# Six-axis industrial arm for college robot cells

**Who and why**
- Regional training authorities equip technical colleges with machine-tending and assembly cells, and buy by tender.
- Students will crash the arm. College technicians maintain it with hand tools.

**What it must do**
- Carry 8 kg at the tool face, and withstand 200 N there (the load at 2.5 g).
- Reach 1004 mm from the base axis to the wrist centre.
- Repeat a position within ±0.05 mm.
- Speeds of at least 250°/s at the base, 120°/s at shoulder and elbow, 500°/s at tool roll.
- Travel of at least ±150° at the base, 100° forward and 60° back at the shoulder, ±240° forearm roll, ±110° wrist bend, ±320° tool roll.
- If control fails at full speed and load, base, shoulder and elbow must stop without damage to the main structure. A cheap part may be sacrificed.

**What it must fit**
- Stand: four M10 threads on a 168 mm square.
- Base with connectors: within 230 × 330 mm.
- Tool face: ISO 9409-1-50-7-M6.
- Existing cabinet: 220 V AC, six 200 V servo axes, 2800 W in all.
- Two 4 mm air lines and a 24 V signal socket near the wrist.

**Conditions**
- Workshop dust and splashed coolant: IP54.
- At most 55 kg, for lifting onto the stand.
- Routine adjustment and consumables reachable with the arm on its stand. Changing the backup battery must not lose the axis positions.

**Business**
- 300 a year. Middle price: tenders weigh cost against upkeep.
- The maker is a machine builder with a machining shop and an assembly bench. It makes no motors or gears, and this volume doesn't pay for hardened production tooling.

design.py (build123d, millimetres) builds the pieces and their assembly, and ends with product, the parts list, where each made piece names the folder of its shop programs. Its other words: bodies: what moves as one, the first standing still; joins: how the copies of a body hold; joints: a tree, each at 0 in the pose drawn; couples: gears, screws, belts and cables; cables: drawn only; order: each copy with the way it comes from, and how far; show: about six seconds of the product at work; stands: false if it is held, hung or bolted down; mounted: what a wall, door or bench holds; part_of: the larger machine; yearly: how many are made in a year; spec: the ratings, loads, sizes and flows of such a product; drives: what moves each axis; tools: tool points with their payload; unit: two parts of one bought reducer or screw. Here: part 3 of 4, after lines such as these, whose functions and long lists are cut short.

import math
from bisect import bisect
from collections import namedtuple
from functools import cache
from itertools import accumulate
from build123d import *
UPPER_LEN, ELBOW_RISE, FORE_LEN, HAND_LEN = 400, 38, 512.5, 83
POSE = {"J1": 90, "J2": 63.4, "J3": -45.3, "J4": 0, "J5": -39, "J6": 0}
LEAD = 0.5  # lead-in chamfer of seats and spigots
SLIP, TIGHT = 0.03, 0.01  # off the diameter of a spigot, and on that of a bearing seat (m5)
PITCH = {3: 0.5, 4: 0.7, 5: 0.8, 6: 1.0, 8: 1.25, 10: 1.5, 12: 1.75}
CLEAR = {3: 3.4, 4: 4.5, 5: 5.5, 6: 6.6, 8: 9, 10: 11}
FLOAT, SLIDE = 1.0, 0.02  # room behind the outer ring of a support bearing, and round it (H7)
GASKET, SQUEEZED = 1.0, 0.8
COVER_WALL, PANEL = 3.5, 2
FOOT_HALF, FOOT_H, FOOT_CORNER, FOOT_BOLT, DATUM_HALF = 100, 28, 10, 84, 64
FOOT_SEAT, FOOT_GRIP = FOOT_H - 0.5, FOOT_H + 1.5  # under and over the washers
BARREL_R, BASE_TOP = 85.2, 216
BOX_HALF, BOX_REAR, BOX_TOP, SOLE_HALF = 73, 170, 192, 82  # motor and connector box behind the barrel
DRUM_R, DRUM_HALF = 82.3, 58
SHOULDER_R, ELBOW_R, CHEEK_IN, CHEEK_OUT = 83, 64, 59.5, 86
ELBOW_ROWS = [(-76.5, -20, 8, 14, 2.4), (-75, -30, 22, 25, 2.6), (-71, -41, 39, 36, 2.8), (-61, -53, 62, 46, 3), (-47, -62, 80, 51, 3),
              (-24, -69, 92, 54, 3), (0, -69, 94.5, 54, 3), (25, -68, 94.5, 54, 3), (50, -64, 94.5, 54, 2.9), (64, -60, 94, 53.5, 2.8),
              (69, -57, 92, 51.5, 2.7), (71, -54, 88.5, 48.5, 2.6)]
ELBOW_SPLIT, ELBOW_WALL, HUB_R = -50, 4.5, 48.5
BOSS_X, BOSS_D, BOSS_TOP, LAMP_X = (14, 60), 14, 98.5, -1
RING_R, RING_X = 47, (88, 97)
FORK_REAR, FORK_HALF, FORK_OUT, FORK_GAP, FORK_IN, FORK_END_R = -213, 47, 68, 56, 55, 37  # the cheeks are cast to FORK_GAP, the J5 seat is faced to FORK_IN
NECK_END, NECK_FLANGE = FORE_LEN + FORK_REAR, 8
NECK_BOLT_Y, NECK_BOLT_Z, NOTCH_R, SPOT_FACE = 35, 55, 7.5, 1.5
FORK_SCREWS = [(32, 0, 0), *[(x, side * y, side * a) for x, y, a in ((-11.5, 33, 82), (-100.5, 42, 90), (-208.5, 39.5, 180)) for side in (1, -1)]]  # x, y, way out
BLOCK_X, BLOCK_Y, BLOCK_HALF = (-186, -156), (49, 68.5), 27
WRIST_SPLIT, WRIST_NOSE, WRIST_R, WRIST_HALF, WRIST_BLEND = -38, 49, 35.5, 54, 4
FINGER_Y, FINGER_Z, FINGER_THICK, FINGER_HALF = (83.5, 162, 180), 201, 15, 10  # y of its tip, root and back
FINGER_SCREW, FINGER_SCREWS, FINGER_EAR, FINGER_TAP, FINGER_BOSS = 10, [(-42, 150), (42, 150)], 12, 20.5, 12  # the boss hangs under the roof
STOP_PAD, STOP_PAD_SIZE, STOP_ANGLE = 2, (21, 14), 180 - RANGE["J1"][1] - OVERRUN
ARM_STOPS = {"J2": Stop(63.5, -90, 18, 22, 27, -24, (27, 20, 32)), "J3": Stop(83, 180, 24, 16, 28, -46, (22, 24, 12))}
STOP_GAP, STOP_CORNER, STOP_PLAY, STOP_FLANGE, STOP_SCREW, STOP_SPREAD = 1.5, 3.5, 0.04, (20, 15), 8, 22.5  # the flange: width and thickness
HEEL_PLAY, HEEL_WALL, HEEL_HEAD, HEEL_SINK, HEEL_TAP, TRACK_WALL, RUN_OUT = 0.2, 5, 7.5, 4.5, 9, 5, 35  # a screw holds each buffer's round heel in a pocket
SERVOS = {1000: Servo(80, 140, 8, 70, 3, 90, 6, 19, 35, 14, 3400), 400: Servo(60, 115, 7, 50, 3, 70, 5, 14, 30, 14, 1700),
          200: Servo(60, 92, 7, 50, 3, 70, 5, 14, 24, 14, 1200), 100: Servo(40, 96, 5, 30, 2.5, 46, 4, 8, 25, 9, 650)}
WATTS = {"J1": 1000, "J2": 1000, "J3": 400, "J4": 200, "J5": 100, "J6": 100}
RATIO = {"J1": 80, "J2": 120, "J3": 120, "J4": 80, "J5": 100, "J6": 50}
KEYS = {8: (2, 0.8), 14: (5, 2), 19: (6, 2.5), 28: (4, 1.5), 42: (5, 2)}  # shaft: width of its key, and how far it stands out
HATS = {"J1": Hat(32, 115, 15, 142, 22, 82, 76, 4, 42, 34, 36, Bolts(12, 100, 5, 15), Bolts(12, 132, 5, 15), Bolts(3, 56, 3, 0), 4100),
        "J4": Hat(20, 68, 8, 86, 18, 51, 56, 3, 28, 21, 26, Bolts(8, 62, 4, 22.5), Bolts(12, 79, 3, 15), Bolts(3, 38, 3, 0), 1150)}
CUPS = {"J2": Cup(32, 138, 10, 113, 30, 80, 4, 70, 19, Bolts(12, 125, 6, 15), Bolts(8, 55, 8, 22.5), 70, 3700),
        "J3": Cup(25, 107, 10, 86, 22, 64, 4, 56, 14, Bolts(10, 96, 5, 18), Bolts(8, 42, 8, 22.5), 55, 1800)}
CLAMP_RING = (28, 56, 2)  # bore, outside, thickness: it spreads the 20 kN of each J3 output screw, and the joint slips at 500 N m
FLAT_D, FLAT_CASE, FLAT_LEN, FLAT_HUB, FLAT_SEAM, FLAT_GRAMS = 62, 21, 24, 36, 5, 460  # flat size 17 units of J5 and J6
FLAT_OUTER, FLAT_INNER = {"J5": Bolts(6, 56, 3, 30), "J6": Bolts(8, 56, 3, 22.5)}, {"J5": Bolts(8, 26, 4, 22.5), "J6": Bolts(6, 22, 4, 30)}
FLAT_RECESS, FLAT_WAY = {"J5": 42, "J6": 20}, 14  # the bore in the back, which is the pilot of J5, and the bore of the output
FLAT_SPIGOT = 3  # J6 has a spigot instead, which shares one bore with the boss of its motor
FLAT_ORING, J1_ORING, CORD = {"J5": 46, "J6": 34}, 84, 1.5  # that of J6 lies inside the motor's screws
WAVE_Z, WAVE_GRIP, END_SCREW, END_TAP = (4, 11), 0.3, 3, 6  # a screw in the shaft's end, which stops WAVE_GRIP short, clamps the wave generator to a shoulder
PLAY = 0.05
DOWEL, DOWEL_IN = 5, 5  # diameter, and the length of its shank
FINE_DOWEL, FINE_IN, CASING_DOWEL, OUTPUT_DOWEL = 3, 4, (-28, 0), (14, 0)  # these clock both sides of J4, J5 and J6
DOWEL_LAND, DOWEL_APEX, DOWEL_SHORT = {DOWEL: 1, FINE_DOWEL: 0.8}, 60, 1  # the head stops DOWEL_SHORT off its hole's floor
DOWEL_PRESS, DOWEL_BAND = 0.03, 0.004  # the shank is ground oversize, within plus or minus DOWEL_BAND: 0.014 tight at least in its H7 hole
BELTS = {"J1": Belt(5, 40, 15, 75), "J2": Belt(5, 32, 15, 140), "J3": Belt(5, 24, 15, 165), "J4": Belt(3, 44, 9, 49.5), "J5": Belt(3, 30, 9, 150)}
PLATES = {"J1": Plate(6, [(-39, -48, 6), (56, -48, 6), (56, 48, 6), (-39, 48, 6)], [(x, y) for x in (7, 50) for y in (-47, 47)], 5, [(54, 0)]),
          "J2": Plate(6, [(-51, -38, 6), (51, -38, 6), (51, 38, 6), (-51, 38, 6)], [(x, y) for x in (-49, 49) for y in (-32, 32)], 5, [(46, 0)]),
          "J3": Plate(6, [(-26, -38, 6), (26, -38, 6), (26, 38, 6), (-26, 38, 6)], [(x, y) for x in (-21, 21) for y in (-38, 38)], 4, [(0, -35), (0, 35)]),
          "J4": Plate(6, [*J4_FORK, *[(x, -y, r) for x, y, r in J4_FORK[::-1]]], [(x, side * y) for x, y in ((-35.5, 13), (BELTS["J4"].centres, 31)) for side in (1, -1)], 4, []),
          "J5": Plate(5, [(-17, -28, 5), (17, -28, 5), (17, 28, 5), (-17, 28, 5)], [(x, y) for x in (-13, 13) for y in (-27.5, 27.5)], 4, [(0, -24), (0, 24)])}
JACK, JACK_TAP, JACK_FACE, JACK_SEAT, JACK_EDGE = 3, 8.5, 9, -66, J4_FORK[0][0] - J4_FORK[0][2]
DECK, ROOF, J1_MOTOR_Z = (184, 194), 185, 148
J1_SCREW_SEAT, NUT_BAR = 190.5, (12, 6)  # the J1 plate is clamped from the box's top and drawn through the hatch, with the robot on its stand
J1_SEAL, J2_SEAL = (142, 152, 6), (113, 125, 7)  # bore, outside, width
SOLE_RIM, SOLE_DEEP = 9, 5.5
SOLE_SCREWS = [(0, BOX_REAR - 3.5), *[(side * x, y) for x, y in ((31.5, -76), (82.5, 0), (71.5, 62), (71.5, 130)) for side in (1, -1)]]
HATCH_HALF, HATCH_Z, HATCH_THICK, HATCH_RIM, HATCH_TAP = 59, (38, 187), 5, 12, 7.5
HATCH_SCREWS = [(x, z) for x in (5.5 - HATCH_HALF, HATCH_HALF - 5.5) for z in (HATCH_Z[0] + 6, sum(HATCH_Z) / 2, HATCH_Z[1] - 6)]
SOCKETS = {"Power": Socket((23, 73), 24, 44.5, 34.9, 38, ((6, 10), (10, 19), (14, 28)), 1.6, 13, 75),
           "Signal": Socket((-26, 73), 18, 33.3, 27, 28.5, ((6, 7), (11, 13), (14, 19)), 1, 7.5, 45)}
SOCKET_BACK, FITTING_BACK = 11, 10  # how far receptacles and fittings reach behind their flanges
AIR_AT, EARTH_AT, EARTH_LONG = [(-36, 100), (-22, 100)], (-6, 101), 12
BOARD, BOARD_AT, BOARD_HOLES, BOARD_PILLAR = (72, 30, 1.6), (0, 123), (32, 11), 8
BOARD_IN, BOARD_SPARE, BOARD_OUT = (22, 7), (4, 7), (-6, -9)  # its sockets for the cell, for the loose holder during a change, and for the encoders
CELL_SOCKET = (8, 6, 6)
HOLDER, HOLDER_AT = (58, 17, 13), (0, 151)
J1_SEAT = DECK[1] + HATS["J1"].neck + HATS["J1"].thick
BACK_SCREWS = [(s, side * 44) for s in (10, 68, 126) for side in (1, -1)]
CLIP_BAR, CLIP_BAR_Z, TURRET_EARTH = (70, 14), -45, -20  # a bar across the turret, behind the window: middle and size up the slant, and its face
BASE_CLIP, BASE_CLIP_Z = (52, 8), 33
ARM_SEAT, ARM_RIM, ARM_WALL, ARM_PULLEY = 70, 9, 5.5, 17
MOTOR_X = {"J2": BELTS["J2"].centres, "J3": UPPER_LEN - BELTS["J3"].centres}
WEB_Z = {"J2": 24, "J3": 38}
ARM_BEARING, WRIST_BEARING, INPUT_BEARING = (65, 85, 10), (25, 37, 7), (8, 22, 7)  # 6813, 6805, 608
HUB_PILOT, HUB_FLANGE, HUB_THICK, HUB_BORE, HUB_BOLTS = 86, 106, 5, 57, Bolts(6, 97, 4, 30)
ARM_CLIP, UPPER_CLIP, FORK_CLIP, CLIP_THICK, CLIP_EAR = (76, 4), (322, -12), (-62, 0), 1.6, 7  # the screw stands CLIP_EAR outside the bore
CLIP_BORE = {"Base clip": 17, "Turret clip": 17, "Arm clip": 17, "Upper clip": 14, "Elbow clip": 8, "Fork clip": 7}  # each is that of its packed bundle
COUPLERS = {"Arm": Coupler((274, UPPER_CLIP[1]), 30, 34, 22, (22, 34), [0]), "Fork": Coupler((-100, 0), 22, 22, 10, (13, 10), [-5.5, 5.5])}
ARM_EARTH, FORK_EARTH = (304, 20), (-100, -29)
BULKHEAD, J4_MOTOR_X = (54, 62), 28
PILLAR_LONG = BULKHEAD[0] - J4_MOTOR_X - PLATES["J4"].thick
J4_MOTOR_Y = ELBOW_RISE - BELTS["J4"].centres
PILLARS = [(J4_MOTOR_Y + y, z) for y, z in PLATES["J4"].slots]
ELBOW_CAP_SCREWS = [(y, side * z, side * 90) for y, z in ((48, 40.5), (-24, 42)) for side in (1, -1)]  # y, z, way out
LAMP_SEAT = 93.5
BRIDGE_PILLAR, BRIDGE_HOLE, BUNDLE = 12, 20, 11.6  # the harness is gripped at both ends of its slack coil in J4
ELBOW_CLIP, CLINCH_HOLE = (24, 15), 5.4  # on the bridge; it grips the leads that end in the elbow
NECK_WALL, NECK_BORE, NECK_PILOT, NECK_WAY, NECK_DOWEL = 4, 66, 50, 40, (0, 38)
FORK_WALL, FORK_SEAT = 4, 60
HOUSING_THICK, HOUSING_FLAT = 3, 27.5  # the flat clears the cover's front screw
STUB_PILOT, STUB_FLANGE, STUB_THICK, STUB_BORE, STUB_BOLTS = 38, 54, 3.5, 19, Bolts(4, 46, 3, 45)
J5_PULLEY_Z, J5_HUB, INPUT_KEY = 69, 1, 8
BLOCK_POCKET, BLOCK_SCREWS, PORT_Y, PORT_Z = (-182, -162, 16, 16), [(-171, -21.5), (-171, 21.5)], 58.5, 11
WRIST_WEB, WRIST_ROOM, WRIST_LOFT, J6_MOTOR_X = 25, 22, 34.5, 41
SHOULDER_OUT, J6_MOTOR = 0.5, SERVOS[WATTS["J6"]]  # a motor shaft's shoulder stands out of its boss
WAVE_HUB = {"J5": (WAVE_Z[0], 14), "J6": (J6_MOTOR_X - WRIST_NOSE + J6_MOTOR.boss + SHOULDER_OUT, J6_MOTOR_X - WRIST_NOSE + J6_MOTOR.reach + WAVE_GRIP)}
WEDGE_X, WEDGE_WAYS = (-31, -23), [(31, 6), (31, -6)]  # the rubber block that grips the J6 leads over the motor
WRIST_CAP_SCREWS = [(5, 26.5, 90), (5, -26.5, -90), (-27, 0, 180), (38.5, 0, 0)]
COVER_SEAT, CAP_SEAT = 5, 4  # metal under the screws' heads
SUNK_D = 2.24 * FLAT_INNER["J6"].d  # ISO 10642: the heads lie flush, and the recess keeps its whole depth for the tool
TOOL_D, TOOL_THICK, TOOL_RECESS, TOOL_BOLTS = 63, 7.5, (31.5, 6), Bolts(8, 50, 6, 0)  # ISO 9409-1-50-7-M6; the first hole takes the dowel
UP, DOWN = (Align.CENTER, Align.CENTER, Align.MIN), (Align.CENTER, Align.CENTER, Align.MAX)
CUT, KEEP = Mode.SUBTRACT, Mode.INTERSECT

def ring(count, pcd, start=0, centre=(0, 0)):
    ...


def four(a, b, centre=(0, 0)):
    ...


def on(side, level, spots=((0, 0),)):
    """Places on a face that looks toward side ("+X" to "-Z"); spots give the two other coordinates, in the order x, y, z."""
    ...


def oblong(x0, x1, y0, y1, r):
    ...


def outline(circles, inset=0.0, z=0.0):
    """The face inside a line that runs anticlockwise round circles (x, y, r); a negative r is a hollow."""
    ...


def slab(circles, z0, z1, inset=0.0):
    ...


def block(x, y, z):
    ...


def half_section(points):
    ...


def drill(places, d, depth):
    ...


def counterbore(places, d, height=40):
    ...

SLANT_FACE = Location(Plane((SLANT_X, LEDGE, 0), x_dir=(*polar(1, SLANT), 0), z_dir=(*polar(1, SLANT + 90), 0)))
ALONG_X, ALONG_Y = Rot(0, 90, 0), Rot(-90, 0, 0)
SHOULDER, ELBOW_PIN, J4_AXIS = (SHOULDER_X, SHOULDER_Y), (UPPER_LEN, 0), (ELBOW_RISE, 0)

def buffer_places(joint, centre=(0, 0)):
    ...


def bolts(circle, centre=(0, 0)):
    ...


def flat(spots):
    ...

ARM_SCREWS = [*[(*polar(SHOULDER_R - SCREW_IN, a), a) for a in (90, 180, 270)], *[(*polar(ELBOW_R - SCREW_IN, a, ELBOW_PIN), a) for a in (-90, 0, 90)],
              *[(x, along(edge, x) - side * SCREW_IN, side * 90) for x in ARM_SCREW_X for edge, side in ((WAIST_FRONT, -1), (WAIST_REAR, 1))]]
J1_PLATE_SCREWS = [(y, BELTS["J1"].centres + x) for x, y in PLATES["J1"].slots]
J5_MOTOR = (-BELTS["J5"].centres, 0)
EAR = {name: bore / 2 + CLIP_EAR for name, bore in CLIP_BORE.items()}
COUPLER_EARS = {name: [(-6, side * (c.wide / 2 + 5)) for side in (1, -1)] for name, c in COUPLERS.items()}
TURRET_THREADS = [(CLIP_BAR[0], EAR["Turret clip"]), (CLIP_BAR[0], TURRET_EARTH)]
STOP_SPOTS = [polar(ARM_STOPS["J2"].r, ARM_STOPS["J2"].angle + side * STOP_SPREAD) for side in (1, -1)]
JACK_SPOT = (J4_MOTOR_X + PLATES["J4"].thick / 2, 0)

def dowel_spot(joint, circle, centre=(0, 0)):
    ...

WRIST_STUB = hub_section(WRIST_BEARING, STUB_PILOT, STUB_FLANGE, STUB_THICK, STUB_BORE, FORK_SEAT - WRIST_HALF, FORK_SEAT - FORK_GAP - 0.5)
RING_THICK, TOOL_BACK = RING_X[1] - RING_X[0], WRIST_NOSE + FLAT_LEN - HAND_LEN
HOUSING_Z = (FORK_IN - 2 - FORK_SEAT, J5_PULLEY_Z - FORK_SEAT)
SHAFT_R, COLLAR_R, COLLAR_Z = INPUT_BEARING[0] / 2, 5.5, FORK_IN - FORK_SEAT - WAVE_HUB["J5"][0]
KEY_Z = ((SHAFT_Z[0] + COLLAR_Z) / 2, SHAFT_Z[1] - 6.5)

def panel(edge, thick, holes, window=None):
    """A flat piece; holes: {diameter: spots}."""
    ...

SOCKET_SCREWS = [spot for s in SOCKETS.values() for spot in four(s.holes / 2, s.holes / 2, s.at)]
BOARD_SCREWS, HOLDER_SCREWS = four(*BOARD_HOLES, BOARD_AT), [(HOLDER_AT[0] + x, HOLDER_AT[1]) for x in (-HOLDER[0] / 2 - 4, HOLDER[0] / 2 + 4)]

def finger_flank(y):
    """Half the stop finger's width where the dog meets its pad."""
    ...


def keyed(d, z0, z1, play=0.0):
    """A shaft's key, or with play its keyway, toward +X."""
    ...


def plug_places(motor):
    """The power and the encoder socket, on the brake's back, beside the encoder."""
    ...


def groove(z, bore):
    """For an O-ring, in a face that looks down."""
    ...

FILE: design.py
@cache
def make_flat(joint, part):
    """Flat strain wave unit; z = 0 is its back. Its wave generator comes apart, and is fixed to the shaft that drives it."""
    cup, race, hub, recess, way, rim = 21.5, 23.5, (FLAT_HUB - SLIP) / 2, FLAT_RECESS[joint] / 2, FLAT_WAY / 2, FLAT_D / 2
    with BuildPart() as piece:
        if part == "casing":
            pilot = (J6_MOTOR.pilot - SLIDE) / 2
            back = [(recess, 0, 0.3)] if joint == "J5" else [(recess, -FLAT_SPIGOT, 0.3), (pilot, -FLAT_SPIGOT, LEAD), (pilot, 0)]
            revolve(half_section([*back, (rim, 0, LEAD), (rim, FLAT_SEAM - 0.4), (rim - 0.4, FLAT_SEAM), (rim, FLAT_SEAM + 0.4), (rim, FLAT_CASE, LEAD), (hub + PLAY, FLAT_CASE),
                                  (hub + PLAY, 19.5), (race + PLAY, 19.5), (race + PLAY, 14), (cup + PLAY, 14), (cup + PLAY, 3.5), (recess, 3.5)]), Axis.Z)
            drill(on("-Z", 0, bolts(FLAT_OUTER[joint])), *((3, 12) if joint == "J5" else (CLEAR[3], FLAT_CASE)))
            drill(on("-Z", 0, [CASING_DOWEL]), FINE_DOWEL, FINE_IN + 0.5)
            groove(0, FLAT_ORING[joint])
        elif part == "output":
            low, high = 14 + PLAY, 19.5 - PLAY
            revolve(half_section([(0, 18.5), (way, 18.5), (way, low), (cup - 0.8, low), (cup - 0.8, 4), (cup, 4), (cup, low), (race, low), (race, high), (hub, high),
                                  (hub, FLAT_LEN, LEAD), (0, FLAT_LEN)]), Axis.Z)
            drill(on("+Z", FLAT_LEN, bolts(FLAT_INNER[joint])), FLAT_INNER[joint].d, 8)
            drill(on("+Z", FLAT_LEN, [OUTPUT_DOWEL]), FINE_DOWEL, FINE_IN)
            if joint == "J6":  # the driver reaches the end screw through here
                drill(on("+Z", FLAT_LEN), FLAT_WAY, 8)
        else:
            for r, (z0, z1) in ((cup - 0.8 - PLAY, WAVE_Z), (way - 1, WAVE_HUB[joint])):
                revolve(half_section([(SHAFT_R, z0), (r, z0), (r, z1), (SHAFT_R, z1)]), Axis.Z)
            add(keyed(2 * SHAFT_R, *WAVE_HUB[joint], PLAY), mode=CUT)
    return piece.part


BORES = {j: {"motor": SERVOS[WATTS[j]].shaft, "reducer": {**HATS, **CUPS}[j].shaft if j != "J5" else INPUT_BEARING[0]} for j in BELTS}
HUBS = {j: J5_HUB * (j == "J5") for j in BELTS}


def pulley_r(belt):
    return belt.teeth * belt.pitch / (2 * math.pi) - {5: 0.57, 3: 0.38}[belt.pitch]


def set_screw(joint, bore, hub):
    """Where a pulley's set screw stands on the key, its thread and its length."""
    long = 3 if bore == 28 else 6
    return on("+X", bore / 2 + KEYS[bore][1] + long, [(0, hub + 2 + BELTS[joint].width / 2)])[0], 4 if BELTS[joint].pitch == 5 else 3, long


@cache
def make_pulley(joint, end):
    """The motor's pulley guides the belt; the reducer's has no flange at its free end, so that the slack belt slides on."""
    belt, bore, hub = BELTS[joint], BORES[joint][end], HUBS[joint]
    r, top, gap = pulley_r(belt), hub + belt.width + 4, 0.31 * belt.pitch
    with BuildPart() as pulley:
        with BuildSketch(Plane.XY.offset(hub)):
            Circle(r)
            with PolarLocations(r - gap / 3, belt.teeth):
                Circle(gap, mode=CUT)
        extrude(amount=top - hub)
        low, high = (0, 0, hub), (0, 0, top - 1)
        with Locations(*[low, high] if end == "motor" else [high if joint in HATS else low]):
            Cylinder(r + belt.pitch / 2, 1, align=UP)
        if hub:
            Cylinder(bore / 2 + 0.8, hub, align=UP)
        drill(on("+Z", top), bore, top)
        add(keyed(bore, 0, top, 0), mode=CUT)
        place, d, long = set_screw(joint, bore, hub)
        counterbore([place * Pos(0, 0, -long - 1)], d)
    return pulley.part


@cache
def make_belt(joint):
    """Round a pulley at the origin and one along +X; the teeth are drawn where it runs free."""
    belt = BELTS[joint]
    r, back = pulley_r(belt), 0.35 * belt.pitch
    free = [x * belt.pitch for x in range(3, int(belt.centres / belt.pitch) - 2)]
    with BuildPart() as loop:
        with BuildSketch():
            with Locations((belt.centres / 2, 0)):
                SlotCenterToCenter(belt.centres, 2 * (r + back))
                SlotCenterToCenter(belt.centres, 2 * r, mode=CUT)
            with Locations(*[(x, side * r) for x in free for side in (1, -1)]):
                Circle(0.3 * belt.pitch)
        extrude(amount=belt.width)
    return loop.part


@cache
def make_bearing(sizes, part):
    """The balls and seals are drawn with the outer ring, and run in the inner ring's groove."""
    bore, outside, wide = sizes
    split, deep = bore / 2 + 0.16 * (outside - bore), 0.05 * (outside - bore)
    way = [(split, 0.3 * wide), (split - deep, 0.4 * wide), (split - deep, 0.6 * wide), (split, 0.7 * wide)]
    with BuildPart() as piece:
        if part == "inner":
            revolve(half_section([(bore / 2, 0, 0.3), (split, 0), *way, (split, wide), (bore / 2, wide, 0.3)]), Axis.Z)
        else:
            race = outside / 2 - 0.16 * (outside - bore)
            revolve(half_section([(split + PLAY, 0.3), (race, 0.3), (race, 0), (outside / 2, 0, 0.3), (outside / 2, wide, 0.3), (race, wide), (race, wide - 0.3), (split + PLAY, wide - 0.3),
                                  *[(r + PLAY, z) for r, z in way[::-1]]]), Axis.Z)
    return piece.part


@cache
def make_seal(sizes):
    bore, outside, wide = sizes[0] / 2, sizes[1] / 2, sizes[2]
    with BuildPart() as seal:
        revolve(half_section([(outside, 0, 0.4), (outside, wide), (bore + 0.8, wide), (bore - 0.1, 2), (bore + 1.8, 1), (bore + 2.2, wide - 1.5), (outside - 1.3, wide - 1.5), (outside - 1.3, 0)]), Axis.Z)
    return seal.part


@cache
def make_oring(bore):
    with BuildPart() as oring:
        Torus((bore + CORD) / 2, CORD / 2)
    return oring.part


HEADS = {"ISO4762": {3: (5.5, 3, 2.5), 4: (7, 4, 3), 5: (8.5, 5, 4), 6: (10, 6, 5), 8: (13, 8, 6), 10: (16, 10, 8)},
         "ISO7380": {3: (5.7, 1.65, 2), 4: (7.6, 2.2, 2.5), 5: (9.5, 2.75, 3)}, "ISO4026": {3: (0, 0, 1.5), 4: (0, 0, 2)}, "ISO10642": {4: (SUNK_D, 0, 2.5)},
         "DIN7984": {8: (13, 5, 5)}}  # diameter, height, key


@cache
def make_screw(standard, d, length):
    head, high, key = HEADS[standard][d]
    cap = [(d / 2, 0), (head / 2, 0), (head / 2, high, d / 12)]
    top = {"ISO4762": cap, "DIN7984": cap, "ISO4026": [(d / 2, 0)], "ISO10642": [(d / 2, (d - head) / 2), (head / 2, 0)],
           "ISO7380": [(d / 2, 0), (head / 2, 0), (head / 2, 0.15 * high), (0.455 * head, 0.4 * high), (0.35 * head, 0.76 * high), (0.2 * head, high)]}[standard]
    with BuildPart() as screw:
        revolve(half_section([(0, -length), (d / 2, -length, min(0.12 * d, 0.6)), *top, (0, high)]), Axis.Z)
        with BuildSketch(Plane.XY.offset(high)):
            RegularPolygon(key / 2, 6, major_radius=False)
        extrude(amount=-0.55 * (high or d), mode=CUT)
    return screw.part


@cache
def make_round(profile):
    with BuildPart() as piece:
        revolve(half_section(profile), Axis.Z)
    return piece.part


def washer(bore, outside, thick):
    return (bore / 2, 0), (outside / 2, 0), (outside / 2, thick), (bore / 2, thick)


WASHERS, JACK_SEAL = {3: washer(3.2, 12, 1), 5: washer(5.7, 10, 1), 8: washer(8.4, 16, 1.6), 10: washer(10.5, 20, 2)}, washer(3.6, 7.5, 1)
CLINCH_NUT = ((2, -0.9), (CLINCH_HOLE / 2, -0.9), (CLINCH_HOLE / 2, 0), (3.95, 0), (3.95, 2), (2, 2))
END_CAP = ((0, -3), (FLAT_WAY / 2 + 0.1, -3, 0.4), (FLAT_WAY / 2 + 0.1, 0), (0, 0))
GROMMET = ((BUNDLE / 2, -2, LEAD), (12, -2, LEAD), (12, 0), (BRIDGE_HOLE / 2, 0), (BRIDGE_HOLE / 2, PANEL), (11, PANEL), (10, PANEL + 2), (BUNDLE / 2, PANEL + 2, LEAD))
BUNG = ((BUNDLE / 2, 0, 1), (NECK_WAY / 2 + 1, 0, 1.5), (NECK_WAY / 2 + 1, NECK_FLANGE, LEAD), (BUNDLE / 2, NECK_FLANGE, 1))
LAMP = ((0, -9), (3, -9), (3, 0), (4.5, 0), (4.5, 1.5), (3.6, 1.5), (3.3, 2.7), (2.3, 3.6), (0, 4))
CELL = ((0, 0), (7.15, 0, 0.5), (7.15, 49.1, 0.5), (2.55, 49.1), (2.55, 50.3), (0, 50.3))
TOOL_SOCKET = ((0, -FITTING_BACK), (4, -FITTING_BACK), (4, 0), (5.2, 0), (5.2, 2), (4, 2), (4, 9, 0.4), (2.8, 9), (2.8, 3), (0, 3))


@cache
def make_dowel(d, shank, head):
    """Diamond locating pin: the round shank lies under z = 0, and the head bears only on two lands, toward +Y and -Y."""
    r, seat_r, land, slope = (d - SLIP) / 2, (d + DOWEL_PRESS) / 2, DOWEL_LAND[d] / 2, math.tan(math.radians(DOWEL_APEX / 2))
    apex = math.sqrt(r ** 2 - land ** 2) + land / slope
    with BuildPart() as pin:
        revolve(half_section([(0, 0), (r, 0), (r, head, LEAD), (0, head)]), Axis.Z)
        with BuildSketch():
            Polygon((0, -apex), (apex * slope, 0), (0, apex), (-apex * slope, 0), align=None)
        extrude(amount=head, mode=KEEP)
        revolve(half_section([(0, -shank), (seat_r, -shank, LEAD), (seat_r, 0), (0, 0)]), Axis.Z)
    return pin.part


@cache
def make_pillar(d, length, stud):
    with BuildPart() as pillar:
        with BuildSketch():
            RegularPolygon(HEADS["ISO4762"][d][0] / 2, 6, major_radius=False)
        extrude(amount=length)
        Cylinder(d / 2, stud, align=DOWN)
        drill(on("+Z", length), d, min(length - 1.5, 10))
    return pillar.part


@cache
def make_nut(d, across, high):
    with BuildPart() as nut:
        with BuildSketch():
            RegularPolygon(across / 2, 6, major_radius=False)
        extrude(amount=high)
        drill(on("+Z", high), d, high)
    return nut.part


def make_liner():
    """Its four tongues snap out behind the stub's end."""
    r, end = STUB_BORE / 2 - 0.05, min(z for _, z, *_ in WRIST_STUB) - STUB_THICK
    with BuildPart() as liner:
        revolve(half_section([(8.5, 1, 0.4), (8.5, end - 2), (r - 0.3, end - 2), (r + 0.6, end + 0.3), (r, end + 0.9), (r, 0), (12.5, 0), (12.5, 1)]), Axis.Z)
        with Locations(*[Pos(0, 0, end + 10) * Rot(0, 0, angle) for angle in (45, 135)]):
            Box(2 * STUB_BORE, 1.5, 13, align=DOWN, mode=CUT)
    return liner.part


def make_cable_block():
    with BuildPart() as wedge:
        extrude(outline(oblong(J6_MOTOR.frame / 2 - 0.5, WRIST_LOFT + 1, -12, 12, 1.5)), WEDGE_X[1] - WEDGE_X[0])
        counterbore(on("+Z", 0, WEDGE_WAYS), 3.5)
    return wedge.part


def make_key():
    with BuildPart() as key:
        with BuildSketch():
            SlotOverall(INPUT_KEY, KEYS[8][0])
        extrude(amount=KEYS[8][0])
    return key.part


@cache
def make_air_fitting():
    with BuildPart() as fitting:
        revolve(half_section([(0, -FITTING_BACK), (1.25, -FITTING_BACK), (1.6, -7.5), (1.35, -7.5), (1.35, -5), (2.5, -5), (2.5, 0), (3.8, 0),
                              (3.8, 9, LEAD), (2.6, 9), (2.6, 10.5), (3.8, 10.5), (3.8, 12, 0.4), (0, 12)]), Axis.Z)
        with BuildSketch():
            RegularPolygon(4, 6, major_radius=False)
        extrude(amount=5)
        drill(on("+Z", 12), 4, 10)
        drill(on("+Z", 12), 1.8, 12 + FITTING_BACK)
    return fitting.part


@cache
def make_receptacle(name):
    """Panel receptacle with a key in its shell."""
    s = SOCKETS[name]
    r = s.d / 2
    with BuildPart() as socket:
        extrude(socket_flange(s), 3)
        revolve(half_section([(0, -SOCKET_BACK), (r, -SOCKET_BACK, 1), (r, 19, LEAD), (r - 2, 19), (r - 2, 6), (0, 6)]), Axis.Z)
        add(block((r - 3, r - 1), (-1, 1), (6, 18)))
        with Locations(*on("+Z", 6, [(0, 0), *[spot for count, d in s.pins for spot in ring(count, d, 13)]])):
            Cylinder(s.pin / 2, 8, align=UP)
        drill(on("+Z", 3, four(s.holes / 2, s.holes / 2)), CLEAR[3], 3)
    return socket.part


def socket_flange(s):
    return outline(oblong(*(-s.flange / 2, s.flange / 2) * 2, 3))


def make_receptacle_gasket(name):
    s = SOCKETS[name]
    return panel(socket_flange(s), GASKET, {s.d: [(0, 0)], 3.2: four(s.holes / 2, s.holes / 2)})


@cache
def make_clip(bore):
    """Rubber-lined P-clip on z = 0: the cables run along X, the ear lies toward +Y."""
    ear = bore / 2 + CLIP_EAR
    with BuildPart() as clip:
        with BuildSketch(Plane.YZ):
            with Locations((0, bore / 2 + 1.5)):
                Circle(bore / 2 + 1.5)
            Rectangle(ear + 5, CLIP_THICK, align=(Align.MIN, Align.MIN))
            with Locations((0, bore / 2 + 1.5)):
                Circle(bore / 2, mode=CUT)
        extrude(amount=5.5, both=True)
        drill(on("+Z", CLIP_THICK, [(0, ear)]), CLEAR[4], CLIP_THICK)
    return clip.part


def coupler_nose(c, k, y=0, grow=0.0):
    """Coded like a motor's sockets: the first way has one corner cut off, and the second, for an encoder, is round with a flat."""
    a, low, high = c.plug[1] / 2 - 1.5 + grow, 1.5 - grow, c.high - 1.5 + grow
    if k:
        return Solid.make_cylinder(a + 0.5, 7, Plane.YZ.shift_origin((0, y, c.high / 2)).offset(-7)) & block((-7, 0), (y - 2 * a, y + 2 * a), (0, high))
    return Solid.extrude(Face(Wire.make_polygon([(0, y + u, v) for u, v in ((-a, low), (a, low), (a, high - 2), (a - 2, high), (-a, high))])), (-7, 0, 0))


def make_coupler_socket(name):
    """Stands on z = 0, with its mouth toward +X."""
    c, ears = COUPLERS[name], COUPLER_EARS[name]
    with BuildPart() as socket:
        add(block((-c.long, 0), (-c.wide / 2, c.wide / 2), (0, c.high)))
        add(slab([(*ear, 4.5) for ear in ears], 0, CLIP_THICK))
        drill(on("+Z", CLIP_THICK, ears), CLEAR[4], CLIP_THICK)
        for k, y in enumerate(c.ways):
            add(coupler_nose(c, k, y), mode=CUT)
    return socket.part


def make_coupler_plug(name, k=0):
    c = COUPLERS[name]
    with BuildPart() as plug:
        add(block((0, c.plug[0]), (-c.plug[1] / 2, c.plug[1] / 2), (0.5, c.high)))
        add(coupler_nose(c, k, grow=1.5 * TIGHT))
    return plug.part


def make_cell_socket():
    """Two poles, with a key along one side."""
    long, wide, high = CELL_SOCKET
    with BuildPart() as socket:
        Box(long, wide, high, align=UP)
        add(block((-1, 1), (wide / 2 - 1, wide / 2 + 0.8), (0, high)))
        drill(on("+Z", high, [(-1.25, 0), (1.25, 0)]), 1, 4)
    return socket.part


def make_cell_holder():
    long, wide, high = HOLDER
    with BuildPart() as holder:
        Box(long, wide, high, align=UP)
        Box(long + 16, 9, 2, align=UP)
        with Locations(Pos(-CELL[-1][1] / 2, 0, 9) * ALONG_X):
            Cylinder(CELL[1][0], CELL[-1][1], align=UP, mode=CUT)
        drill(on("+Z", 2, [(x - HOLDER_AT[0], 0) for x, _ in HOLDER_SCREWS]), CLEAR[3], 2)
    return holder.part


# ================================================================ where everything stands
BASE = Location()
TURRET = Rot(0, 0, POSE["J1"] - 90) * Rot(90, 0, 0)
UPPER = TURRET * Pos(*SHOULDER) * Rot(0, 0, 90 + POSE["J2"])
ELBOW = UPPER * Pos(*ELBOW_PIN) * Rot(0, 0, POSE["J3"] - 90)
NECK = ELBOW * Pos(0, ELBOW_RISE) * Rot(POSE["J4"], 0, 0)
FORE = NECK * Pos(FORE_LEN, 0)
WRIST = FORE * Rot(0, 0, POSE["J5"])
TOOL = WRIST * on("+X", HAND_LEN)[0] * Rot(0, 0, POSE["J6"])
LINKS = ["base", "turret", "upper arm", "elbow", "forearm", "wrist", "flange"]
JOINTS = list(POSE)


def at(frame, side, height, spots=((0, 0),)):
    return [frame * place for place in on(side, height, spots)]


# Each motor's and reducer's own frame, and the link that carries the motor.
MOTOR = {"J1": Pos(0, BELTS["J1"].centres, J1_MOTOR_Z) * Rot(0, 0, 90), "J2": UPPER * Pos(MOTOR_X["J2"], 0, ARM_SEAT), "J3": UPPER * Pos(MOTOR_X["J3"], 0, ARM_SEAT) * Rot(0, 0, 90),
         "J4": at(ELBOW, "+X", J4_MOTOR_X, [(J4_MOTOR_Y, 0)])[0], "J5": FORE * Pos(*J5_MOTOR, FORK_SEAT) * Rot(0, 0, 180), "J6": at(WRIST, "+X", J6_MOTOR_X)[0]}
PLATE = {**{j: MOTOR[j] for j in PLATES}, "J3": MOTOR["J3"] * Rot(0, 0, -90)}
UNIT = {"J1": Pos(0, 0, DECK[1]), "J2": UPPER * Pos(0, 0, ARM_SEAT), "J3": UPPER * Pos(*ELBOW_PIN, ARM_SEAT), "J4": at(ELBOW, "+X", BULKHEAD[1], [J4_AXIS])[0],
        "J5": at(FORE, "-Z", FORK_IN)[0], "J6": at(WRIST, "+X", WRIST_NOSE)[0]}
OUTPUT = {"J2": TURRET * Pos(*SHOULDER, ARM_SEAT), "J3": ELBOW * Pos(0, 0, ARM_SEAT), "J5": at(WRIST, "-Z", FORK_IN)[0]}
CARRIER = dict(zip(JOINTS, ["base", "upper arm", "upper arm", "elbow", "forearm", "wrist"]))
INPUT_AT = FORE * Pos(0, 0, FORK_SEAT)
PULLEY = {"J1": UNIT["J1"] * Pos(0, 0, -HATS["J1"].tail), "J2": UNIT["J2"] * Pos(0, 0, ARM_PULLEY), "J3": UNIT["J3"] * Pos(0, 0, ARM_PULLEY),
          "J4": UNIT["J4"] * Pos(0, 0, -HATS["J4"].tail), "J5": FORE * Pos(0, 0, J5_PULLEY_Z)}
HATCH = Pos(0, BOX_REAR + SQUEEZED + HATCH_THICK, 0) * Rot(90, 0, 0)  # z = 0 is its outer face
SOLE = Pos(0, 0, SOLE_DEEP - SQUEEZED - PANEL)
BACK = TURRET * SLANT_FACE * Pos(0, 0, SQUEEZED)
BLOCK = FORE * Pos(0, BLOCK_Y[0] + SQUEEZED, 0) * ALONG_Y
BRIDGE = at(ELBOW, "-X", J4_MOTOR_X - BRIDGE_PILLAR, [J4_AXIS])[0]

PIECES, COPIES, SCREWS, SPACERS, DOWELS, SEATED = {}, {}, {}, {}, {}, {}
WHITE, BLUE, BLACK = "#f2f0ee paint", "#8fb4ea paint", "black plastic"
PLUGS = [("plug", "square, for power and brake", "#d8d2c0 plastic"), ("encoder plug", "round, for the encoder", BLACK)]


def put(name, body, places, **facts):
    """Enters a piece, and its copies on one body."""
    PIECES.setdefault(name, facts)
    COPIES.setdefault(name, []).extend((body, place) for place in (places if isinstance(places, list) else [places]))


def made(name, body, places, material, finish, **facts):
    put(name, body, places, folder=name.lower().replace(" ", "_"), material=material, finish=finish, **facts)


def screws(name, body, places, d, length, standard="ISO4762", **facts):
    SCREWS[name] = (standard, d, length)
    put(name, body, places, **{"bought": f"{standard} M{d}x{length}", "finish": "blackened steel", **facts})


def threads(places, d, depth, male=False):
    return [{"male": male, "d": d, "pitch": PITCH[d], "from": list(p.position), "to": list((p * Pos(0, 0, -depth)).position)} for p in places]


def pillars(name, body, places, d, length, stud):
    SPACERS[name] = (d, length, stud)
    put(name, body, places, bought=f"hexagon pillar M{d} x {length}, male {stud} long and female", material=STEEL, finish="zinc steel",
        threads=threads(on("+Z", 0), d, stud, True) + threads(on("+Z", length), d, min(length - 1.5, 10)))


def dowel(name, body, piece, frame, spot, faces, d, shank, head):
    """Diamond pins in piece, at a spot off the pilot on the frame's Z. faces: (height, +1 or -1), where each stands and the way its head points."""
    DOWELS[name], SEATED[name] = (d, shank, head), piece
    radial = Rot(0, 0, math.degrees(math.atan2(spot[1], spot[0])))
    put(name, body, [frame * Pos(*spot, z) * radial * Rot(90 - 90 * side, 0, 0) for z, side in faces], material="bearing steel 100Cr6", finish="steel",
        bought=f"hardened and ground diamond locating pin {d}, press shank {d + DOWEL_PRESS:g} +-{DOWEL_BAND} x {shank}, head {d - SLIP:g} x {head} with lands of {DOWEL_LAND[d]:g}")


def fitted(name, piece=None):
    piece = piece or (make_screw(*SCREWS[name]) if name in SCREWS else make_dowel(*DOWELS[name]) if name in DOWELS else make_pillar(*SPACERS[name]))
    return [place * piece for _, place in COPIES[name]]


# The foundry heat-treats the castings to T6 before they are milled; their routes have no step for it
CAST, BAR, STEEL, SHEET, RUBBER = "aluminium A356", "aluminium 6061-T6", "steel C45", "steel DC01", "rubber NBR"

# ---------------------------------------------------------------- links and covers
made("Base", "base", BASE, CAST, WHITE)
made("Turret", "turret", TURRET, CAST, WHITE)
made("Upper arm", "upper arm", UPPER, CAST, WHITE)
made("Elbow", "elbow", ELBOW, CAST, WHITE)
made("Roll ring", "forearm", at(NECK, "+X", RING_X[0]), BAR, WHITE)
made("Neck", "forearm", NECK, CAST, WHITE)
made("Fork", "forearm", FORE, CAST, WHITE)
made("Wrist", "wrist", WRIST, CAST, WHITE)
made("Tool flange", "flange", TOOL, STEEL, "nickel")
made("Near cover", "upper arm", at(UPPER, "+Z", CHEEK_OUT + SQUEEZED), CAST, BLUE)
made("Far cover", "upper arm", at(UPPER, "-Z", -CHEEK_OUT - SQUEEZED), CAST, BLUE)
made("Fork cover", "forearm", at(FORE, "+Z", FORK_OUT + SQUEEZED) + at(FORE, "-Z", -FORK_OUT - SQUEEZED), CAST, BLUE)
made("Elbow cap", "elbow", ELBOW, CAST, WHITE)
made("Wrist cap", "wrist", WRIST, CAST, WHITE)
made("Turret cover", "turret", BACK, SHEET, WHITE)
made("Bottom plate", "base", SOLE, SHEET, "zinc steel")
made("Connector plate", "base", HATCH, "mild steel S235", "zinc steel")
made("Service block", "forearm", BLOCK, BAR, WHITE)
GASKET_SINKS = (GASKET - SQUEEZED) / 2
made("Arm gasket", "upper arm", at(UPPER, "+Z", CHEEK_OUT - GASKET_SINKS) + at(UPPER, "+Z", GASKET_SINKS - CHEEK_OUT - GASKET), RUBBER, "grey rubber")
made("Fork gasket", "forearm", at(FORE, "+Z", FORK_OUT - GASKET_SINKS) + at(FORE, "-Z", GASKET_SINKS - FORK_OUT), RUBBER, "grey rubber")
made("Elbow gasket", "elbow", at(ELBOW, "+X", ELBOW_SPLIT + GASKET_SINKS - GASKET), RUBBER, "grey rubber")
made("Wrist gasket", "wrist", at(WRIST, "+X", WRIST_SPLIT + GASKET_SINKS - GASKET), RUBBER, "grey rubber")
made("Block gasket", "forearm", BLOCK * Pos(0, 0, GASKET_SINKS - GASKET), RUBBER, "grey rubber")
made("Turret gasket", "turret", BACK * Pos(0, 0, GASKET_SINKS - GASKET), RUBBER, "grey rubber")
made("Bottom gasket", "base", SOLE * Pos(0, 0, PANEL - GASKET_SINKS), RUBBER, "grey rubber")
made("Connector gasket", "base", HATCH * Pos(0, 0, HATCH_THICK - GASKET_SINKS), RUBBER, "grey rubber")
made("Stop finger", "base", Pos(0, 0, FINGER_Z), "structural steel S355", "zinc steel")
put("Finger washer", "base", on("+Z", FINGER_Z + FINGER_THICK, FINGER_SCREWS), bought="ISO7089 M10", finish="blackened steel")
screws("Finger screw", "base", on("+Z", FINGER_Z + FINGER_THICK + WASHERS[FINGER_SCREW][-1][1], FINGER_SCREWS), FINGER_SCREW, 35)
made("Stop pad", "base", [Pos(side * finger_flank(FINGER_Y[0]), FINGER_Y[0], FINGER_Z + (FINGER_THICK - side * STOP_PAD_SIZE[1]) / 2) * Rot(0, 0, -side * STOP_ANGLE)
                          * Location(Plane((0, 0, 0), x_dir=(0, 1, 0), z_dir=(side, 0, 0))) for side in (1, -1)], RUBBER, "black rubber")
made("Stop dog", "upper arm", UPPER * Pos(0, 0, -ARM_SEAT) * Rot(0, 0, ARM_STOPS["J2"].angle), STEEL, "zinc steel")
screws("Stop screw", "upper arm", at(UPPER, "-Z", -ARM_SEAT - STOP_FLANGE[1], STOP_SPOTS), STOP_SCREW, 25)
for j, name, body, frame, length in (("J2", "Arm buffer", "turret", TURRET * Pos(*SHOULDER), 35), ("J3", "Elbow buffer", "elbow", ELBOW, 14)):
    places = [frame * place * on("-Z", ARM_STOPS[j].floor)[0] for place in buffer_places(j)]
    made(name, body, places, "TPU", BLACK)
    screws(f"{name} screw", body, [place * Pos(0, 0, ARM_STOPS[j].buffer[2] - HEEL_SINK) for place in places], 4, length)
put("Foot washer", "base", on("+Z", FOOT_SEAT, four(FOOT_BOLT, FOOT_BOLT)), bought="ISO7089 M10", finish="blackened steel")
# The foot bolts go 15 into the stand; like the stand, that end is left out
put("Foot bolt", "base", on("+Z", FOOT_GRIP, four(FOOT_BOLT, FOOT_BOLT)), bought="socket head bolt M10 into the stand, grade 12.9", material="alloy steel 42CrMo4", finish="blackened steel",
    hosted=True, threads=threads(on("+Z", 0), 10, FOOT_GRIP, True))
screws("Arm cover screw", "upper arm", [p for side, way in (("+Z", 1), ("-Z", -1)) for p in at(UPPER, side, way * (CHEEK_OUT + SQUEEZED + COVER_SEAT), flat(ARM_SCREWS))], 4, 14)
screws("Fork cover screw", "forearm", [p for side, way in (("+Z", 1), ("-Z", -1)) for p in at(FORE, side, way * (FORK_OUT + SQUEEZED + COVER_SEAT), flat(FORK_SCREWS))], 3, 12)
screws("Elbow cap screw", "elbow", at(ELBOW, "-X", ELBOW_SPLIT - SQUEEZED - CAP_SEAT, flat(ELBOW_CAP_SCREWS)), 3, 12, finish="stainless steel")
screws("Wrist cap screw", "wrist", at(WRIST, "-X", WRIST_SPLIT - SQUEEZED - CAP_SEAT, flat(WRIST_CAP_SCREWS)), 3, 10, finish="stainless steel")
screws("Turret cover screw", "turret", at(BACK, "+Z", PANEL, BACK_SCREWS), 4, 8, "ISO7380")
screws("Bottom plate screw", "base", at(SOLE, "-Z", 0, SOLE_SCREWS), 4, 10, "ISO7380")
screws("Connector plate screw", "base", at(HATCH, "-Z", 0, HATCH_SCREWS), 4, 12, "ISO7380")
screws("Fork screw", "forearm", at(NECK, "-X", NECK_END - NECK_FLANGE, four(NECK_BOLT_Y, NECK_BOLT_Z)), 6, 20, finish="zinc steel")
screws("Block screw", "forearm", at(BLOCK, "+Z", BLOCK_Y[1] - BLOCK_Y[0] - 5.5, BLOCK_SCREWS), 3, 20)

# ---------------------------------------------------------------- motors
for j, watts in WATTS.items():
    motor, body = SERVOS[watts], CARRIER[j]
    title = f"AC servo motor {watts} W 200 V, {motor.frame} x {motor.length}, keyed shaft {motor.shaft} x {motor.reach}, with oil seal, 24 V brake and 17-bit multi-turn absolute encoder"
    for part, rides, share, finish in (("stator", body, 0.55, "dark grey paint"), ("rotor", f"{j} rotor", 0.2, "steel"), ("brake", body, 0.2, "aluminium"), ("encoder", body, 0.05, BLACK)):
        put(f"{j} {part}", rides, MOTOR[j], bought=title, grams=round(share * motor.grams), finish=finish,
            threads=threads(on("+Z", motor.reach), END_SCREW, END_TAP) * (part == "rotor" and motor == J6_MOTOR))
    for (name, code, finish), place in zip(PLUGS, plug_places(motor)):
        put(f"{j} {name}", body, MOTOR[j] * place, bought=f"keyed, latching servo plug {motor.plug} mm, {code}", material="PA6", grams=4, finish=finish)
    grip = PLATES[j].thick if j in PLATES else WRIST_NOSE - J6_MOTOR_X - 1
    screws(f"{j} motor screw", body, at(MOTOR[j], "-Z", -motor.flange, ring(4, motor.pcd, 45)), motor.screw, (motor.flange + grip) // 2 * 2)

# ---------------------------------------------------------------- belt drives
for j, belt in BELTS.items():
    body, plate = CARRIER[j], PLATES[j]
    made(f"{j} motor plate", body, PLATE[j], "mild steel S235", "zinc steel")
    if j == "J1":
        made("Nut bar", body, [PLATE[j] * Pos(0, y, -NUT_BAR[1]) for _, y in plate.slots[:2]], "mild steel S235", "zinc steel")
        put("Bonded seal", body, on("+Z", J1_SCREW_SEAT, J1_PLATE_SCREWS), bought="bonded seal M5, 5.7 x 10 x 1, steel ring with NBR lip", material=SHEET, finish="zinc steel")
        screws("J1 plate screw", body, on("+Z", J1_SCREW_SEAT + WASHERS[5][-1][1], J1_PLATE_SCREWS), plate.screw, 50)
    else:
        places = at(PLATE[j], "-Z", 0, plate.slots[:2]) if j == "J4" else at(PLATE[j], "+Z", plate.thick, plate.slots)
        screws(f"{j} plate screw", body, places, plate.screw, {"J4": 14, "J5": 12}.get(j, 16))
    rise = (MOTOR[j].inverse() * PULLEY[j]).position.Z
    for (end, bore), rides, place, flanges in zip(BORES[j].items(), (f"{j} rotor", f"{j} input"), (MOTOR[j] * Pos(0, 0, rise), PULLEY[j]), ("two flanges", "one flange")):
        spot, d, long = set_screw(j, bore, HUBS[j])
        put(f"{j} {end} pulley", rides, place, bought=f"timing pulley HTD {belt.pitch}M, {belt.teeth} teeth, for {belt.width} mm, {flanges}, bored {bore} and keywayed to order",
            material=BAR, finish="aluminium", threads=threads([spot * Pos(0, 0, pulley_r(belt) - spot.position.X)], d, pulley_r(belt) - spot.position.X + long))
        screws(f"{j} {end} set screw", rides, place * spot, d, long, "ISO4026")
    toward = (PULLEY[j].inverse() * MOTOR[j]).position
    put(f"{j} belt", body, PULLEY[j] * Pos(0, 0, HUBS[j] + 2) * Rot(0, 0, math.degrees(math.atan2(toward.Y, toward.X))), material="rubber CR", finish="black rubber",
        bought=f"timing belt HTD {belt.pitch}M-{round(2 * belt.centres + belt.teeth * belt.pitch)}-{belt.width}")
put("Jack seal", "elbow", at(ELBOW, "-Y", JACK_SEAT, [JACK_SPOT]), bought="bonded seal M3, 3.6 x 7.5 x 1, steel ring with NBR lip", material=SHEET, finish="zinc steel")
screws("Jack screw", "elbow", at(ELBOW, "-Y", JACK_SEAT - JACK_SEAL[-1][1], [JACK_SPOT]), JACK, 20, finish="stainless steel")
pillars("J4 pillar", "elbow", at(ELBOW, "-X", BULKHEAD[0], PILLARS), 4, PILLAR_LONG, 6)  # the upper studs end short of the reducer's hub

screws("Elbow plug", "elbow", at(ELBOW, "+X", ELBOW_ROWS[-1][0], PILLARS[:2]), 4, 6, "ISO4026", finish="stainless steel")  # shuts the two threads that come out under the nose
pillars("Bridge pillar", "elbow", at(ELBOW, "-X", J4_MOTOR_X, PILLARS[2:]), 4, BRIDGE_PILLAR, 12)  # they clamp the plate's upper slots


# ---------------------------------------------------------------- reducers
PIN, SMALL_PIN = (DOWEL, DOWEL_IN, DOWEL_IN - DOWEL_SHORT), (FINE_DOWEL, FINE_IN, FINE_IN - DOWEL_SHORT)


def reducer(j, size, kind, grams, *parts):
    title = f"strain wave reducer size {size}, {RATIO[j]}:1, {kind}, with crossed roller bearing and seals"
    for part, body, place, share, holes in parts:
        put(f"{j} {part}", body, place, bought=title, grams=round(share * grams), material=STEEL, finish="blackened steel" if j != "J1" and part != "wave generator" else "steel", threads=holes)


for j, u in HATS.items():
    fixed, moving = LINKS[JOINTS.index(j):][:2]
    top = u.neck + u.thick
    reducer(j, u.size, f"hollow, {u.ring} mm", u.grams, ("circular spline", fixed, UNIT[j], 0.42, threads(on("-Z", 0, bolts(u.inner)), u.inner.d, 12)),
            ("flexspline", moving, UNIT[j], 0.42, threads(on("+Z", top + u.rise, bolts(u.sleeve)), u.sleeve.d, 7.5)), ("wave generator", f"{j} input", UNIT[j], 0.16, []))
    wall = DECK[1] - DECK[0] if j == "J1" else BULKHEAD[1] - BULKHEAD[0]
    screws(f"{j} spline screw", fixed, at(UNIT[j], "-Z", -wall, bolts(u.inner)), u.inner.d, 2 * wall)
    screws(f"{j} output screw", moving, at(UNIT[j], "-Z", u.neck, bolts(u.outer)), u.outer.d, 30 if j == "J1" else 35)
    made(f"{j} sleeve", moving, at(UNIT[j], "+Z", top + u.rise), "acetal (POM)", "white plastic")
    screws(f"{j} sleeve screw", moving, at(UNIT[j], "+Z", top + u.rise + 4, bolts(u.sleeve)), u.sleeve.d, 10)
for j, u in CUPS.items():
    held, face = ("turret" if j == "J2" else "elbow"), -u.long - u.nose
    reducer(j, u.size, f"high-torque series, with input shaft, {u.flange} mm", u.grams, ("circular spline", "upper arm", UNIT[j], 0.55, []),
            ("flexspline", held, OUTPUT[j], 0.33, threads(on("-Z", face, bolts(u.inner)), u.inner.d, 16)), ("wave generator", f"{j} input", UNIT[j], 0.12, []))
    screws(f"{j} spline screw", "upper arm", at(UNIT[j], "+Z", u.thick, bolts(u.outer)), u.outer.d, 20)
    dowel(f"{j} dowel", held, held.capitalize(), OUTPUT[j], *dowel_spot(j, u.inner), [(face, 1)], *PIN)
    put(f"{j} O-ring", held, at(OUTPUT[j], "+Z", face + 0.385 * CORD), bought=f"ORING {u.oring}x{CORD}")
    centre = (0, 0) if j == "J2" else ELBOW_PIN
    made("Support hub", "upper arm", at(UPPER, "-Z", -ARM_SEAT, [centre]), BAR, "aluminium")
    screws("Support hub screw", "upper arm", at(UPPER, "-Z", -ARM_SEAT - HUB_THICK, bolts(HUB_BOLTS, centre)), HUB_BOLTS.d, 14)
    for part, body in (("inner", "upper arm"), ("outer", held)):
        put(f"Arm bearing {part} ring", body, at(UPPER, "+Z", -DRUM_HALF, [centre]), bought="ball bearing 6813-2RS, 65 x 85 x 10", material="bearing steel 100Cr6", grams=63, finish="steel")
for j, fast in (("J5", "J5 input"), ("J6", "J6 rotor")):
    fixed, moving = LINKS[JOINTS.index(j):][:2]
    reducer(j, 17, f"flat, {FLAT_D} mm", FLAT_GRAMS, ("circular spline", fixed, UNIT[j], 0.55, threads(on("-Z", 0, bolts(FLAT_OUTER[j])), 3, 12) * (j == "J5")),
            ("flexspline", moving, OUTPUT.get(j, UNIT[j]), 0.3, threads(on("+Z", FLAT_LEN, bolts(FLAT_INNER[j])), FLAT_INNER[j].d, 8)),
            ("wave generator", fast, UNIT[j], 0.15, []))
    put(f"{j} O-ring", fixed, at(UNIT[j], "+Z", 0.385 * CORD), bought=f"ORING {FLAT_ORING[j]}x{CORD}")
    put(f"{j} end washer", fast, at(UNIT[j], "+Z", WAVE_HUB[j][1]), bought="wide washer 3.2 x 12 x 1", material=STEEL, finish="steel")
    screws(f"{j} end screw", fast, at(UNIT[j], "+Z", WAVE_HUB[j][1] + WASHERS[3][-1][1]), END_SCREW, 6, "ISO7380")
put("J6 end cap", "flange", at(UNIT["J6"], "+Z", FLAT_LEN), bought=f"sealing end cap {FLAT_WAY} x 3, NBR on a steel cup", material=RUBBER, finish="black rubber")  # 0.2 oversize, as in DIN 3760
dowel("J4 hub dowel", "elbow", "Elbow", UNIT["J4"], *dowel_spot("J4", HATS["J4"].inner), [(0, 1)], *SMALL_PIN)
dowel("J4 ring dowel", "forearm", "Roll ring", *at(NECK, "+X", RING_X[0]), *dowel_spot("J4", HATS["J4"].outer), [(0, -1), (RING_THICK, 1)], *SMALL_PIN)  # for the reducer, and for the neck
dowel("J5 casing dowel", "forearm", "Input housing", INPUT_AT, CASING_DOWEL, [(0, -1)], FINE_DOWEL, HOUSING_THICK, FORK_SEAT - FORK_IN + FINE_IN - DOWEL_SHORT)  # it passes through the fork
dowel("J5 output dowel", "wrist", "Wrist", OUTPUT["J5"], OUTPUT_DOWEL, [(FLAT_LEN, -1)], *SMALL_PIN)
dowel("J6 casing dowel", "wrist", "Wrist", UNIT["J6"], CASING_DOWEL, [(0, 1)], *SMALL_PIN)
dowel("J6 output dowel", "flange", "Tool flange", UNIT["J6"], OUTPUT_DOWEL, [(FLAT_LEN, -1)], *SMALL_PIN)
put("J2 washer", "turret", at(OUTPUT["J2"], "-Z", WEB_Z["J2"] - ARM_SEAT, bolts(CUPS["J2"].inner)), bought="ISO7089 M8", finish="blackened steel")
screws("J2 output screw", "turret", [place * Pos(0, 0, WASHERS[8][-1][1]) for _, place in COPIES["J2 washer"]], CUPS["J2"].inner.d, 25)
made("Clamp ring", "elbow", at(ELBOW, "-Z", WEB_Z["J3"]), "structural steel S355", "zinc steel")
screws("J3 output screw", "elbow", at(ELBOW, "-Z", WEB_Z["J3"] - CLAMP_RING[2], bolts(CUPS["J3"].inner)), CUPS["J3"].inner.d, 20, "DIN7984",
       bought="low head socket screw DIN 7984 M8 x 20, grade 010.9", material="alloy steel 42CrMo4", threads=threads(on("+Z", 0), CUPS["J3"].inner.d, 20, True))
put("J1 O-ring", "base", at(UNIT["J1"], "+Z", 0.385 * CORD), bought=f"ORING {J1_ORING}x{CORD}")
dowel("J1 deck dowel", "base", "Base", BASE, *dowel_spot("J1", HATS["J1"].inner), [(DECK[1], 1)], *PIN)
dowel("J1 turret dowel", "turret", "Turret", BASE, *dowel_spot("J1", HATS["J1"].outer), [(J1_SEAT, -1)], *PIN)
dowel("Neck dowel", "forearm", "Neck", *at(NECK, "+X", NECK_END), NECK_DOWEL, [(0, 1)], *PIN)
for j, body, place, size in (("J1", "base", Pos(0, 0, BASE_TOP - J1_SEAL[2]), J1_SEAL), ("J2", "turret", TURRET * Pos(*SHOULDER, DRUM_HALF - J2_SEAL[2]), J2_SEAL)):
    put(f"{j} seal", body, place, bought="thin-section rotary shaft seal {} x {} x {} NBR, to order".format(*size), material=RUBBER, finish="black rubber")

# ---------------------------------------------------------------- wrist
screws("J5 spline screw", "forearm", at(INPUT_AT, "+Z", HOUSING_THICK, bolts(FLAT_OUTER["J5"])), 3, 16)  # they clamp the input housing too
screws("J5 output screw", "wrist", at(WRIST, "-Z", WRIST_WEB, bolts(FLAT_INNER["J5"])), FLAT_INNER["J5"].d, 12)
screws("J6 spline screw", "wrist", at(UNIT["J6"], "+Z", FLAT_CASE, bolts(FLAT_OUTER["J6"])), 3, 30)
screws("J6 output screw", "flange", at(TOOL, "+Z", -TOOL_RECESS[1], bolts(FLAT_INNER["J6"])), FLAT_INNER["J6"].d, 10, "ISO10642")
made("Input housing", "forearm", INPUT_AT, BAR, "aluminium")
made("Input shaft", "J5 input", INPUT_AT, STEEL, "steel")
put("Input key", "J5 input", [p * Rot(0, 0, 90) for p in at(INPUT_AT, "+X", SHAFT_R + KEYS[8][1] - KEYS[8][0], [(0, z) for z in KEY_Z])], bought=f"parallel key DIN 6885 A 2 x 2 x {INPUT_KEY}", material=STEEL, finish="steel")
made("Wrist stub", "forearm", at(FORE, "-Z", -FORK_SEAT), STEEL, "blackened steel")
screws("Wrist stub screw", "forearm", at(FORE, "-Z", -FORK_SEAT - STUB_THICK, bolts(STUB_BOLTS)), STUB_BOLTS.d, 8)
# The 6805 and the 608 are the rubber-sealed kind, 2RS; the belt puts 178 N on the outer 608, which gives it 34000 h at full speed
for part, idle, fast in (("inner", "forearm", "J5 input"), ("outer", "wrist", "forearm")):
    put(f"Wrist bearing {part} ring", idle, FORE * Pos(0, 0, -WRIST_HALF), bought="BEARING 6805")
    put(f"Input bearing {part} ring", fast, [INPUT_AT * Pos(0, 0, z) for z in (HOUSING_Z[0], HOUSING_Z[1] - INPUT_BEARING[2])], bought="BEARING 608")

# ---------------------------------------------------------------- electrics and air
for name, s in SOCKETS.items():
    duty = {"Power": "six motors, their brakes and earth", "Signal": "six encoders, the lamp and the tool signals"}[name]
    poles = 1 + sum(count for count, _ in s.pins)
    put(f"{name} receptacle", "base", at(HATCH, "-Z", -SQUEEZED, [s.at]), material=BAR, grams=s.grams, finish="dark grey paint",
        bought=f"sealed, keyed circular panel receptacle {s.shell}-{poles}, {poles} poles, 600 V {s.amps} A, for {duty}")
    put(f"{name} gasket", "base", at(HATCH, "-Z", GASKET_SINKS, [s.at]), bought=f"flange gasket for shell {s.shell}", material=RUBBER, finish="black rubber")
screws("Receptacle screw", "base", at(HATCH, "-Z", -SQUEEZED - 3, SOCKET_SCREWS), 3, 8)
screws("Earth screw", "base", at(HATCH, "-Z", 0, [EARTH_AT]), 5, EARTH_LONG, "ISO7380", finish="brass")
put("Earth nut", "base", at(HATCH, "+Z", HATCH_THICK, [EARTH_AT]), bought="ISO4032 M5", finish="brass")  # the ring lugs and toothed washer under it are left out
AIR = dict(bought="push-in bulkhead fitting M5 for 4 mm tube, with sealing ring and hose tail", material="brass C360", finish="brass", threads=threads(on("+Z", 0), 5, 5, True))
PORTS = [(y, PORT_Y - BLOCK_Y[0]) for y in (-PORT_Z, PORT_Z, 0)]
put("Air inlet", "base", at(HATCH, "-Z", 0, AIR_AT), **AIR)
put("Air outlet", "forearm", at(BLOCK, "+X", BLOCK_X[1], PORTS[:2]), **AIR)
put("Tool socket", "forearm", at(BLOCK, "+X", BLOCK_X[1], PORTS[2:]), bought="sealed, keyed M8 panel socket, 8 poles, 24 V 1.5 A", material="brass C360", finish="brass", threads=threads(on("+Z", 0), 8, 9, True))
put("Lamp", "elbow", at(ELBOW, "+Y", LAMP_SEAT, [(LAMP_X, 0)]), bought="sealed panel LED 24 V 20 mA green, M6", material="PC", finish="#2fae78 plastic", threads=threads(on("+Z", 0), 6, 9, True))
pillars("Board pillar", "base", at(HATCH, "+Z", HATCH_THICK, BOARD_SCREWS), 3, BOARD_PILLAR, HATCH_THICK)
BOARD_FACE = HATCH * Pos(*BOARD_AT, HATCH_THICK + BOARD_PILLAR)
made("Battery board", "base", BOARD_FACE, "FR4", "green")
put("Cell socket", "base", at(BOARD_FACE, "+Z", BOARD[2], [BOARD_IN, BOARD_SPARE]), bought="keyed, latching board socket, 2 poles, for the cell holder's plug", material="PA6", finish=BLACK)
screws("Board screw", "base", at(BOARD_FACE, "+Z", BOARD[2], four(*BOARD_HOLES)), 3, 6)
CRADLE = HATCH * Pos(*HOLDER_AT, HATCH_THICK)
put("Cell holder", "base", CRADLE, bought="battery holder 1 x AA with leads and plug", material="PP", finish=BLACK)
screws("Holder screw", "base", at(HATCH, "+Z", HATCH_THICK + 2, HOLDER_SCREWS), 3, 6)
put("Backup cell", "base", CRADLE * Pos(-CELL[-1][1] / 2, 0, 9) * ALONG_X, bought="lithium cell ER14505, 3.6 V 2.4 Ah, not rechargeable", grams=18, finish="#6a3fa0 plastic")
CLIPS = {"Base clip": ("base", on("-Z", BASE_CLIP_Z, [BASE_CLIP])[0] * Rot(0, 0, -90)), "Turret clip": ("turret", TURRET * SLANT_FACE * Pos(CLIP_BAR[0], 0, CLIP_BAR_Z)),
         "Arm clip": ("upper arm", at(UPPER, "-Z", -ARM_SEAT, [ARM_CLIP])[0] * Rot(0, 0, 180)), "Upper clip": ("upper arm", at(UPPER, "-Z", -ARM_SEAT, [UPPER_CLIP])[0]),
         "Elbow clip": ("elbow", BRIDGE * Pos(*ELBOW_CLIP, PANEL) * Rot(0, 0, 90)), "Fork clip": ("forearm", at(FORE, "-Z", -FORK_OUT, [FORK_CLIP])[0] * Rot(0, 0, 180))}
for name, (body, place) in CLIPS.items():
    put(name, body, place, bought=f"rubber-lined cable clip DIN 3016, {CLIP_BORE[name]} x 11", material=SHEET, grams=CLIP_BORE[name] // 2, finish="zinc steel")
    screws(f"{name} screw", body, place * Pos(0, EAR[name], CLIP_THICK), 4, 8, "ISO7380")
JUNCTIONS = {"Arm": ("upper arm", at(UPPER, "-Z", -ARM_SEAT, [COUPLERS["Arm"].at])[0], "50 poles of 250 V 3 A and two 4 mm push-in ways", 22),
             "Fork": ("forearm", at(FORE, "-Z", -FORK_OUT, [COUPLERS["Fork"].at])[0], "two differently coded ways of 6 poles, 250 V 3 A", 4)}
for name, (body, place, duty, grams) in JUNCTIONS.items():
    put(f"{name} socket", body, place, bought=f"keyed harness socket with crimp contacts, {duty}", material="PA6", grams=grams, finish=PLUGS[0][2])
    for (plug, _, finish), code, y in zip(PLUGS, "AB", COUPLERS[name].ways):
        put(f"{name} {plug}", body, place * Pos(0, y), bought=f"latching harness plug with crimp contacts, coding {code}, for {duty}", material="PA6", grams=grams // 2, finish=finish)
    screws(f"{name} socket screw", body, at(place, "+Z", CLIP_THICK, COUPLER_EARS[name]), 4, 8, "ISO7380")
# Each holds the ring lugs of the bond leads on an unpainted seat; the lugs and toothed washers are left out
BONDS = {"Turret": ("turret", TURRET * SLANT_FACE * Pos(*TURRET_THREADS[1], CLIP_BAR_Z)), "Arm": ("upper arm", at(UPPER, "-Z", -ARM_SEAT, [ARM_EARTH])[0]),
         "Fork": ("forearm", at(FORE, "-Z", -FORK_OUT, [FORK_EARTH])[0])}
for name, (body, place) in BONDS.items():
    screws(f"{name} earth screw", body, place, 4, 6, finish="zinc steel")
made("Harness bridge", "elbow", BRIDGE, SHEET, "zinc steel")
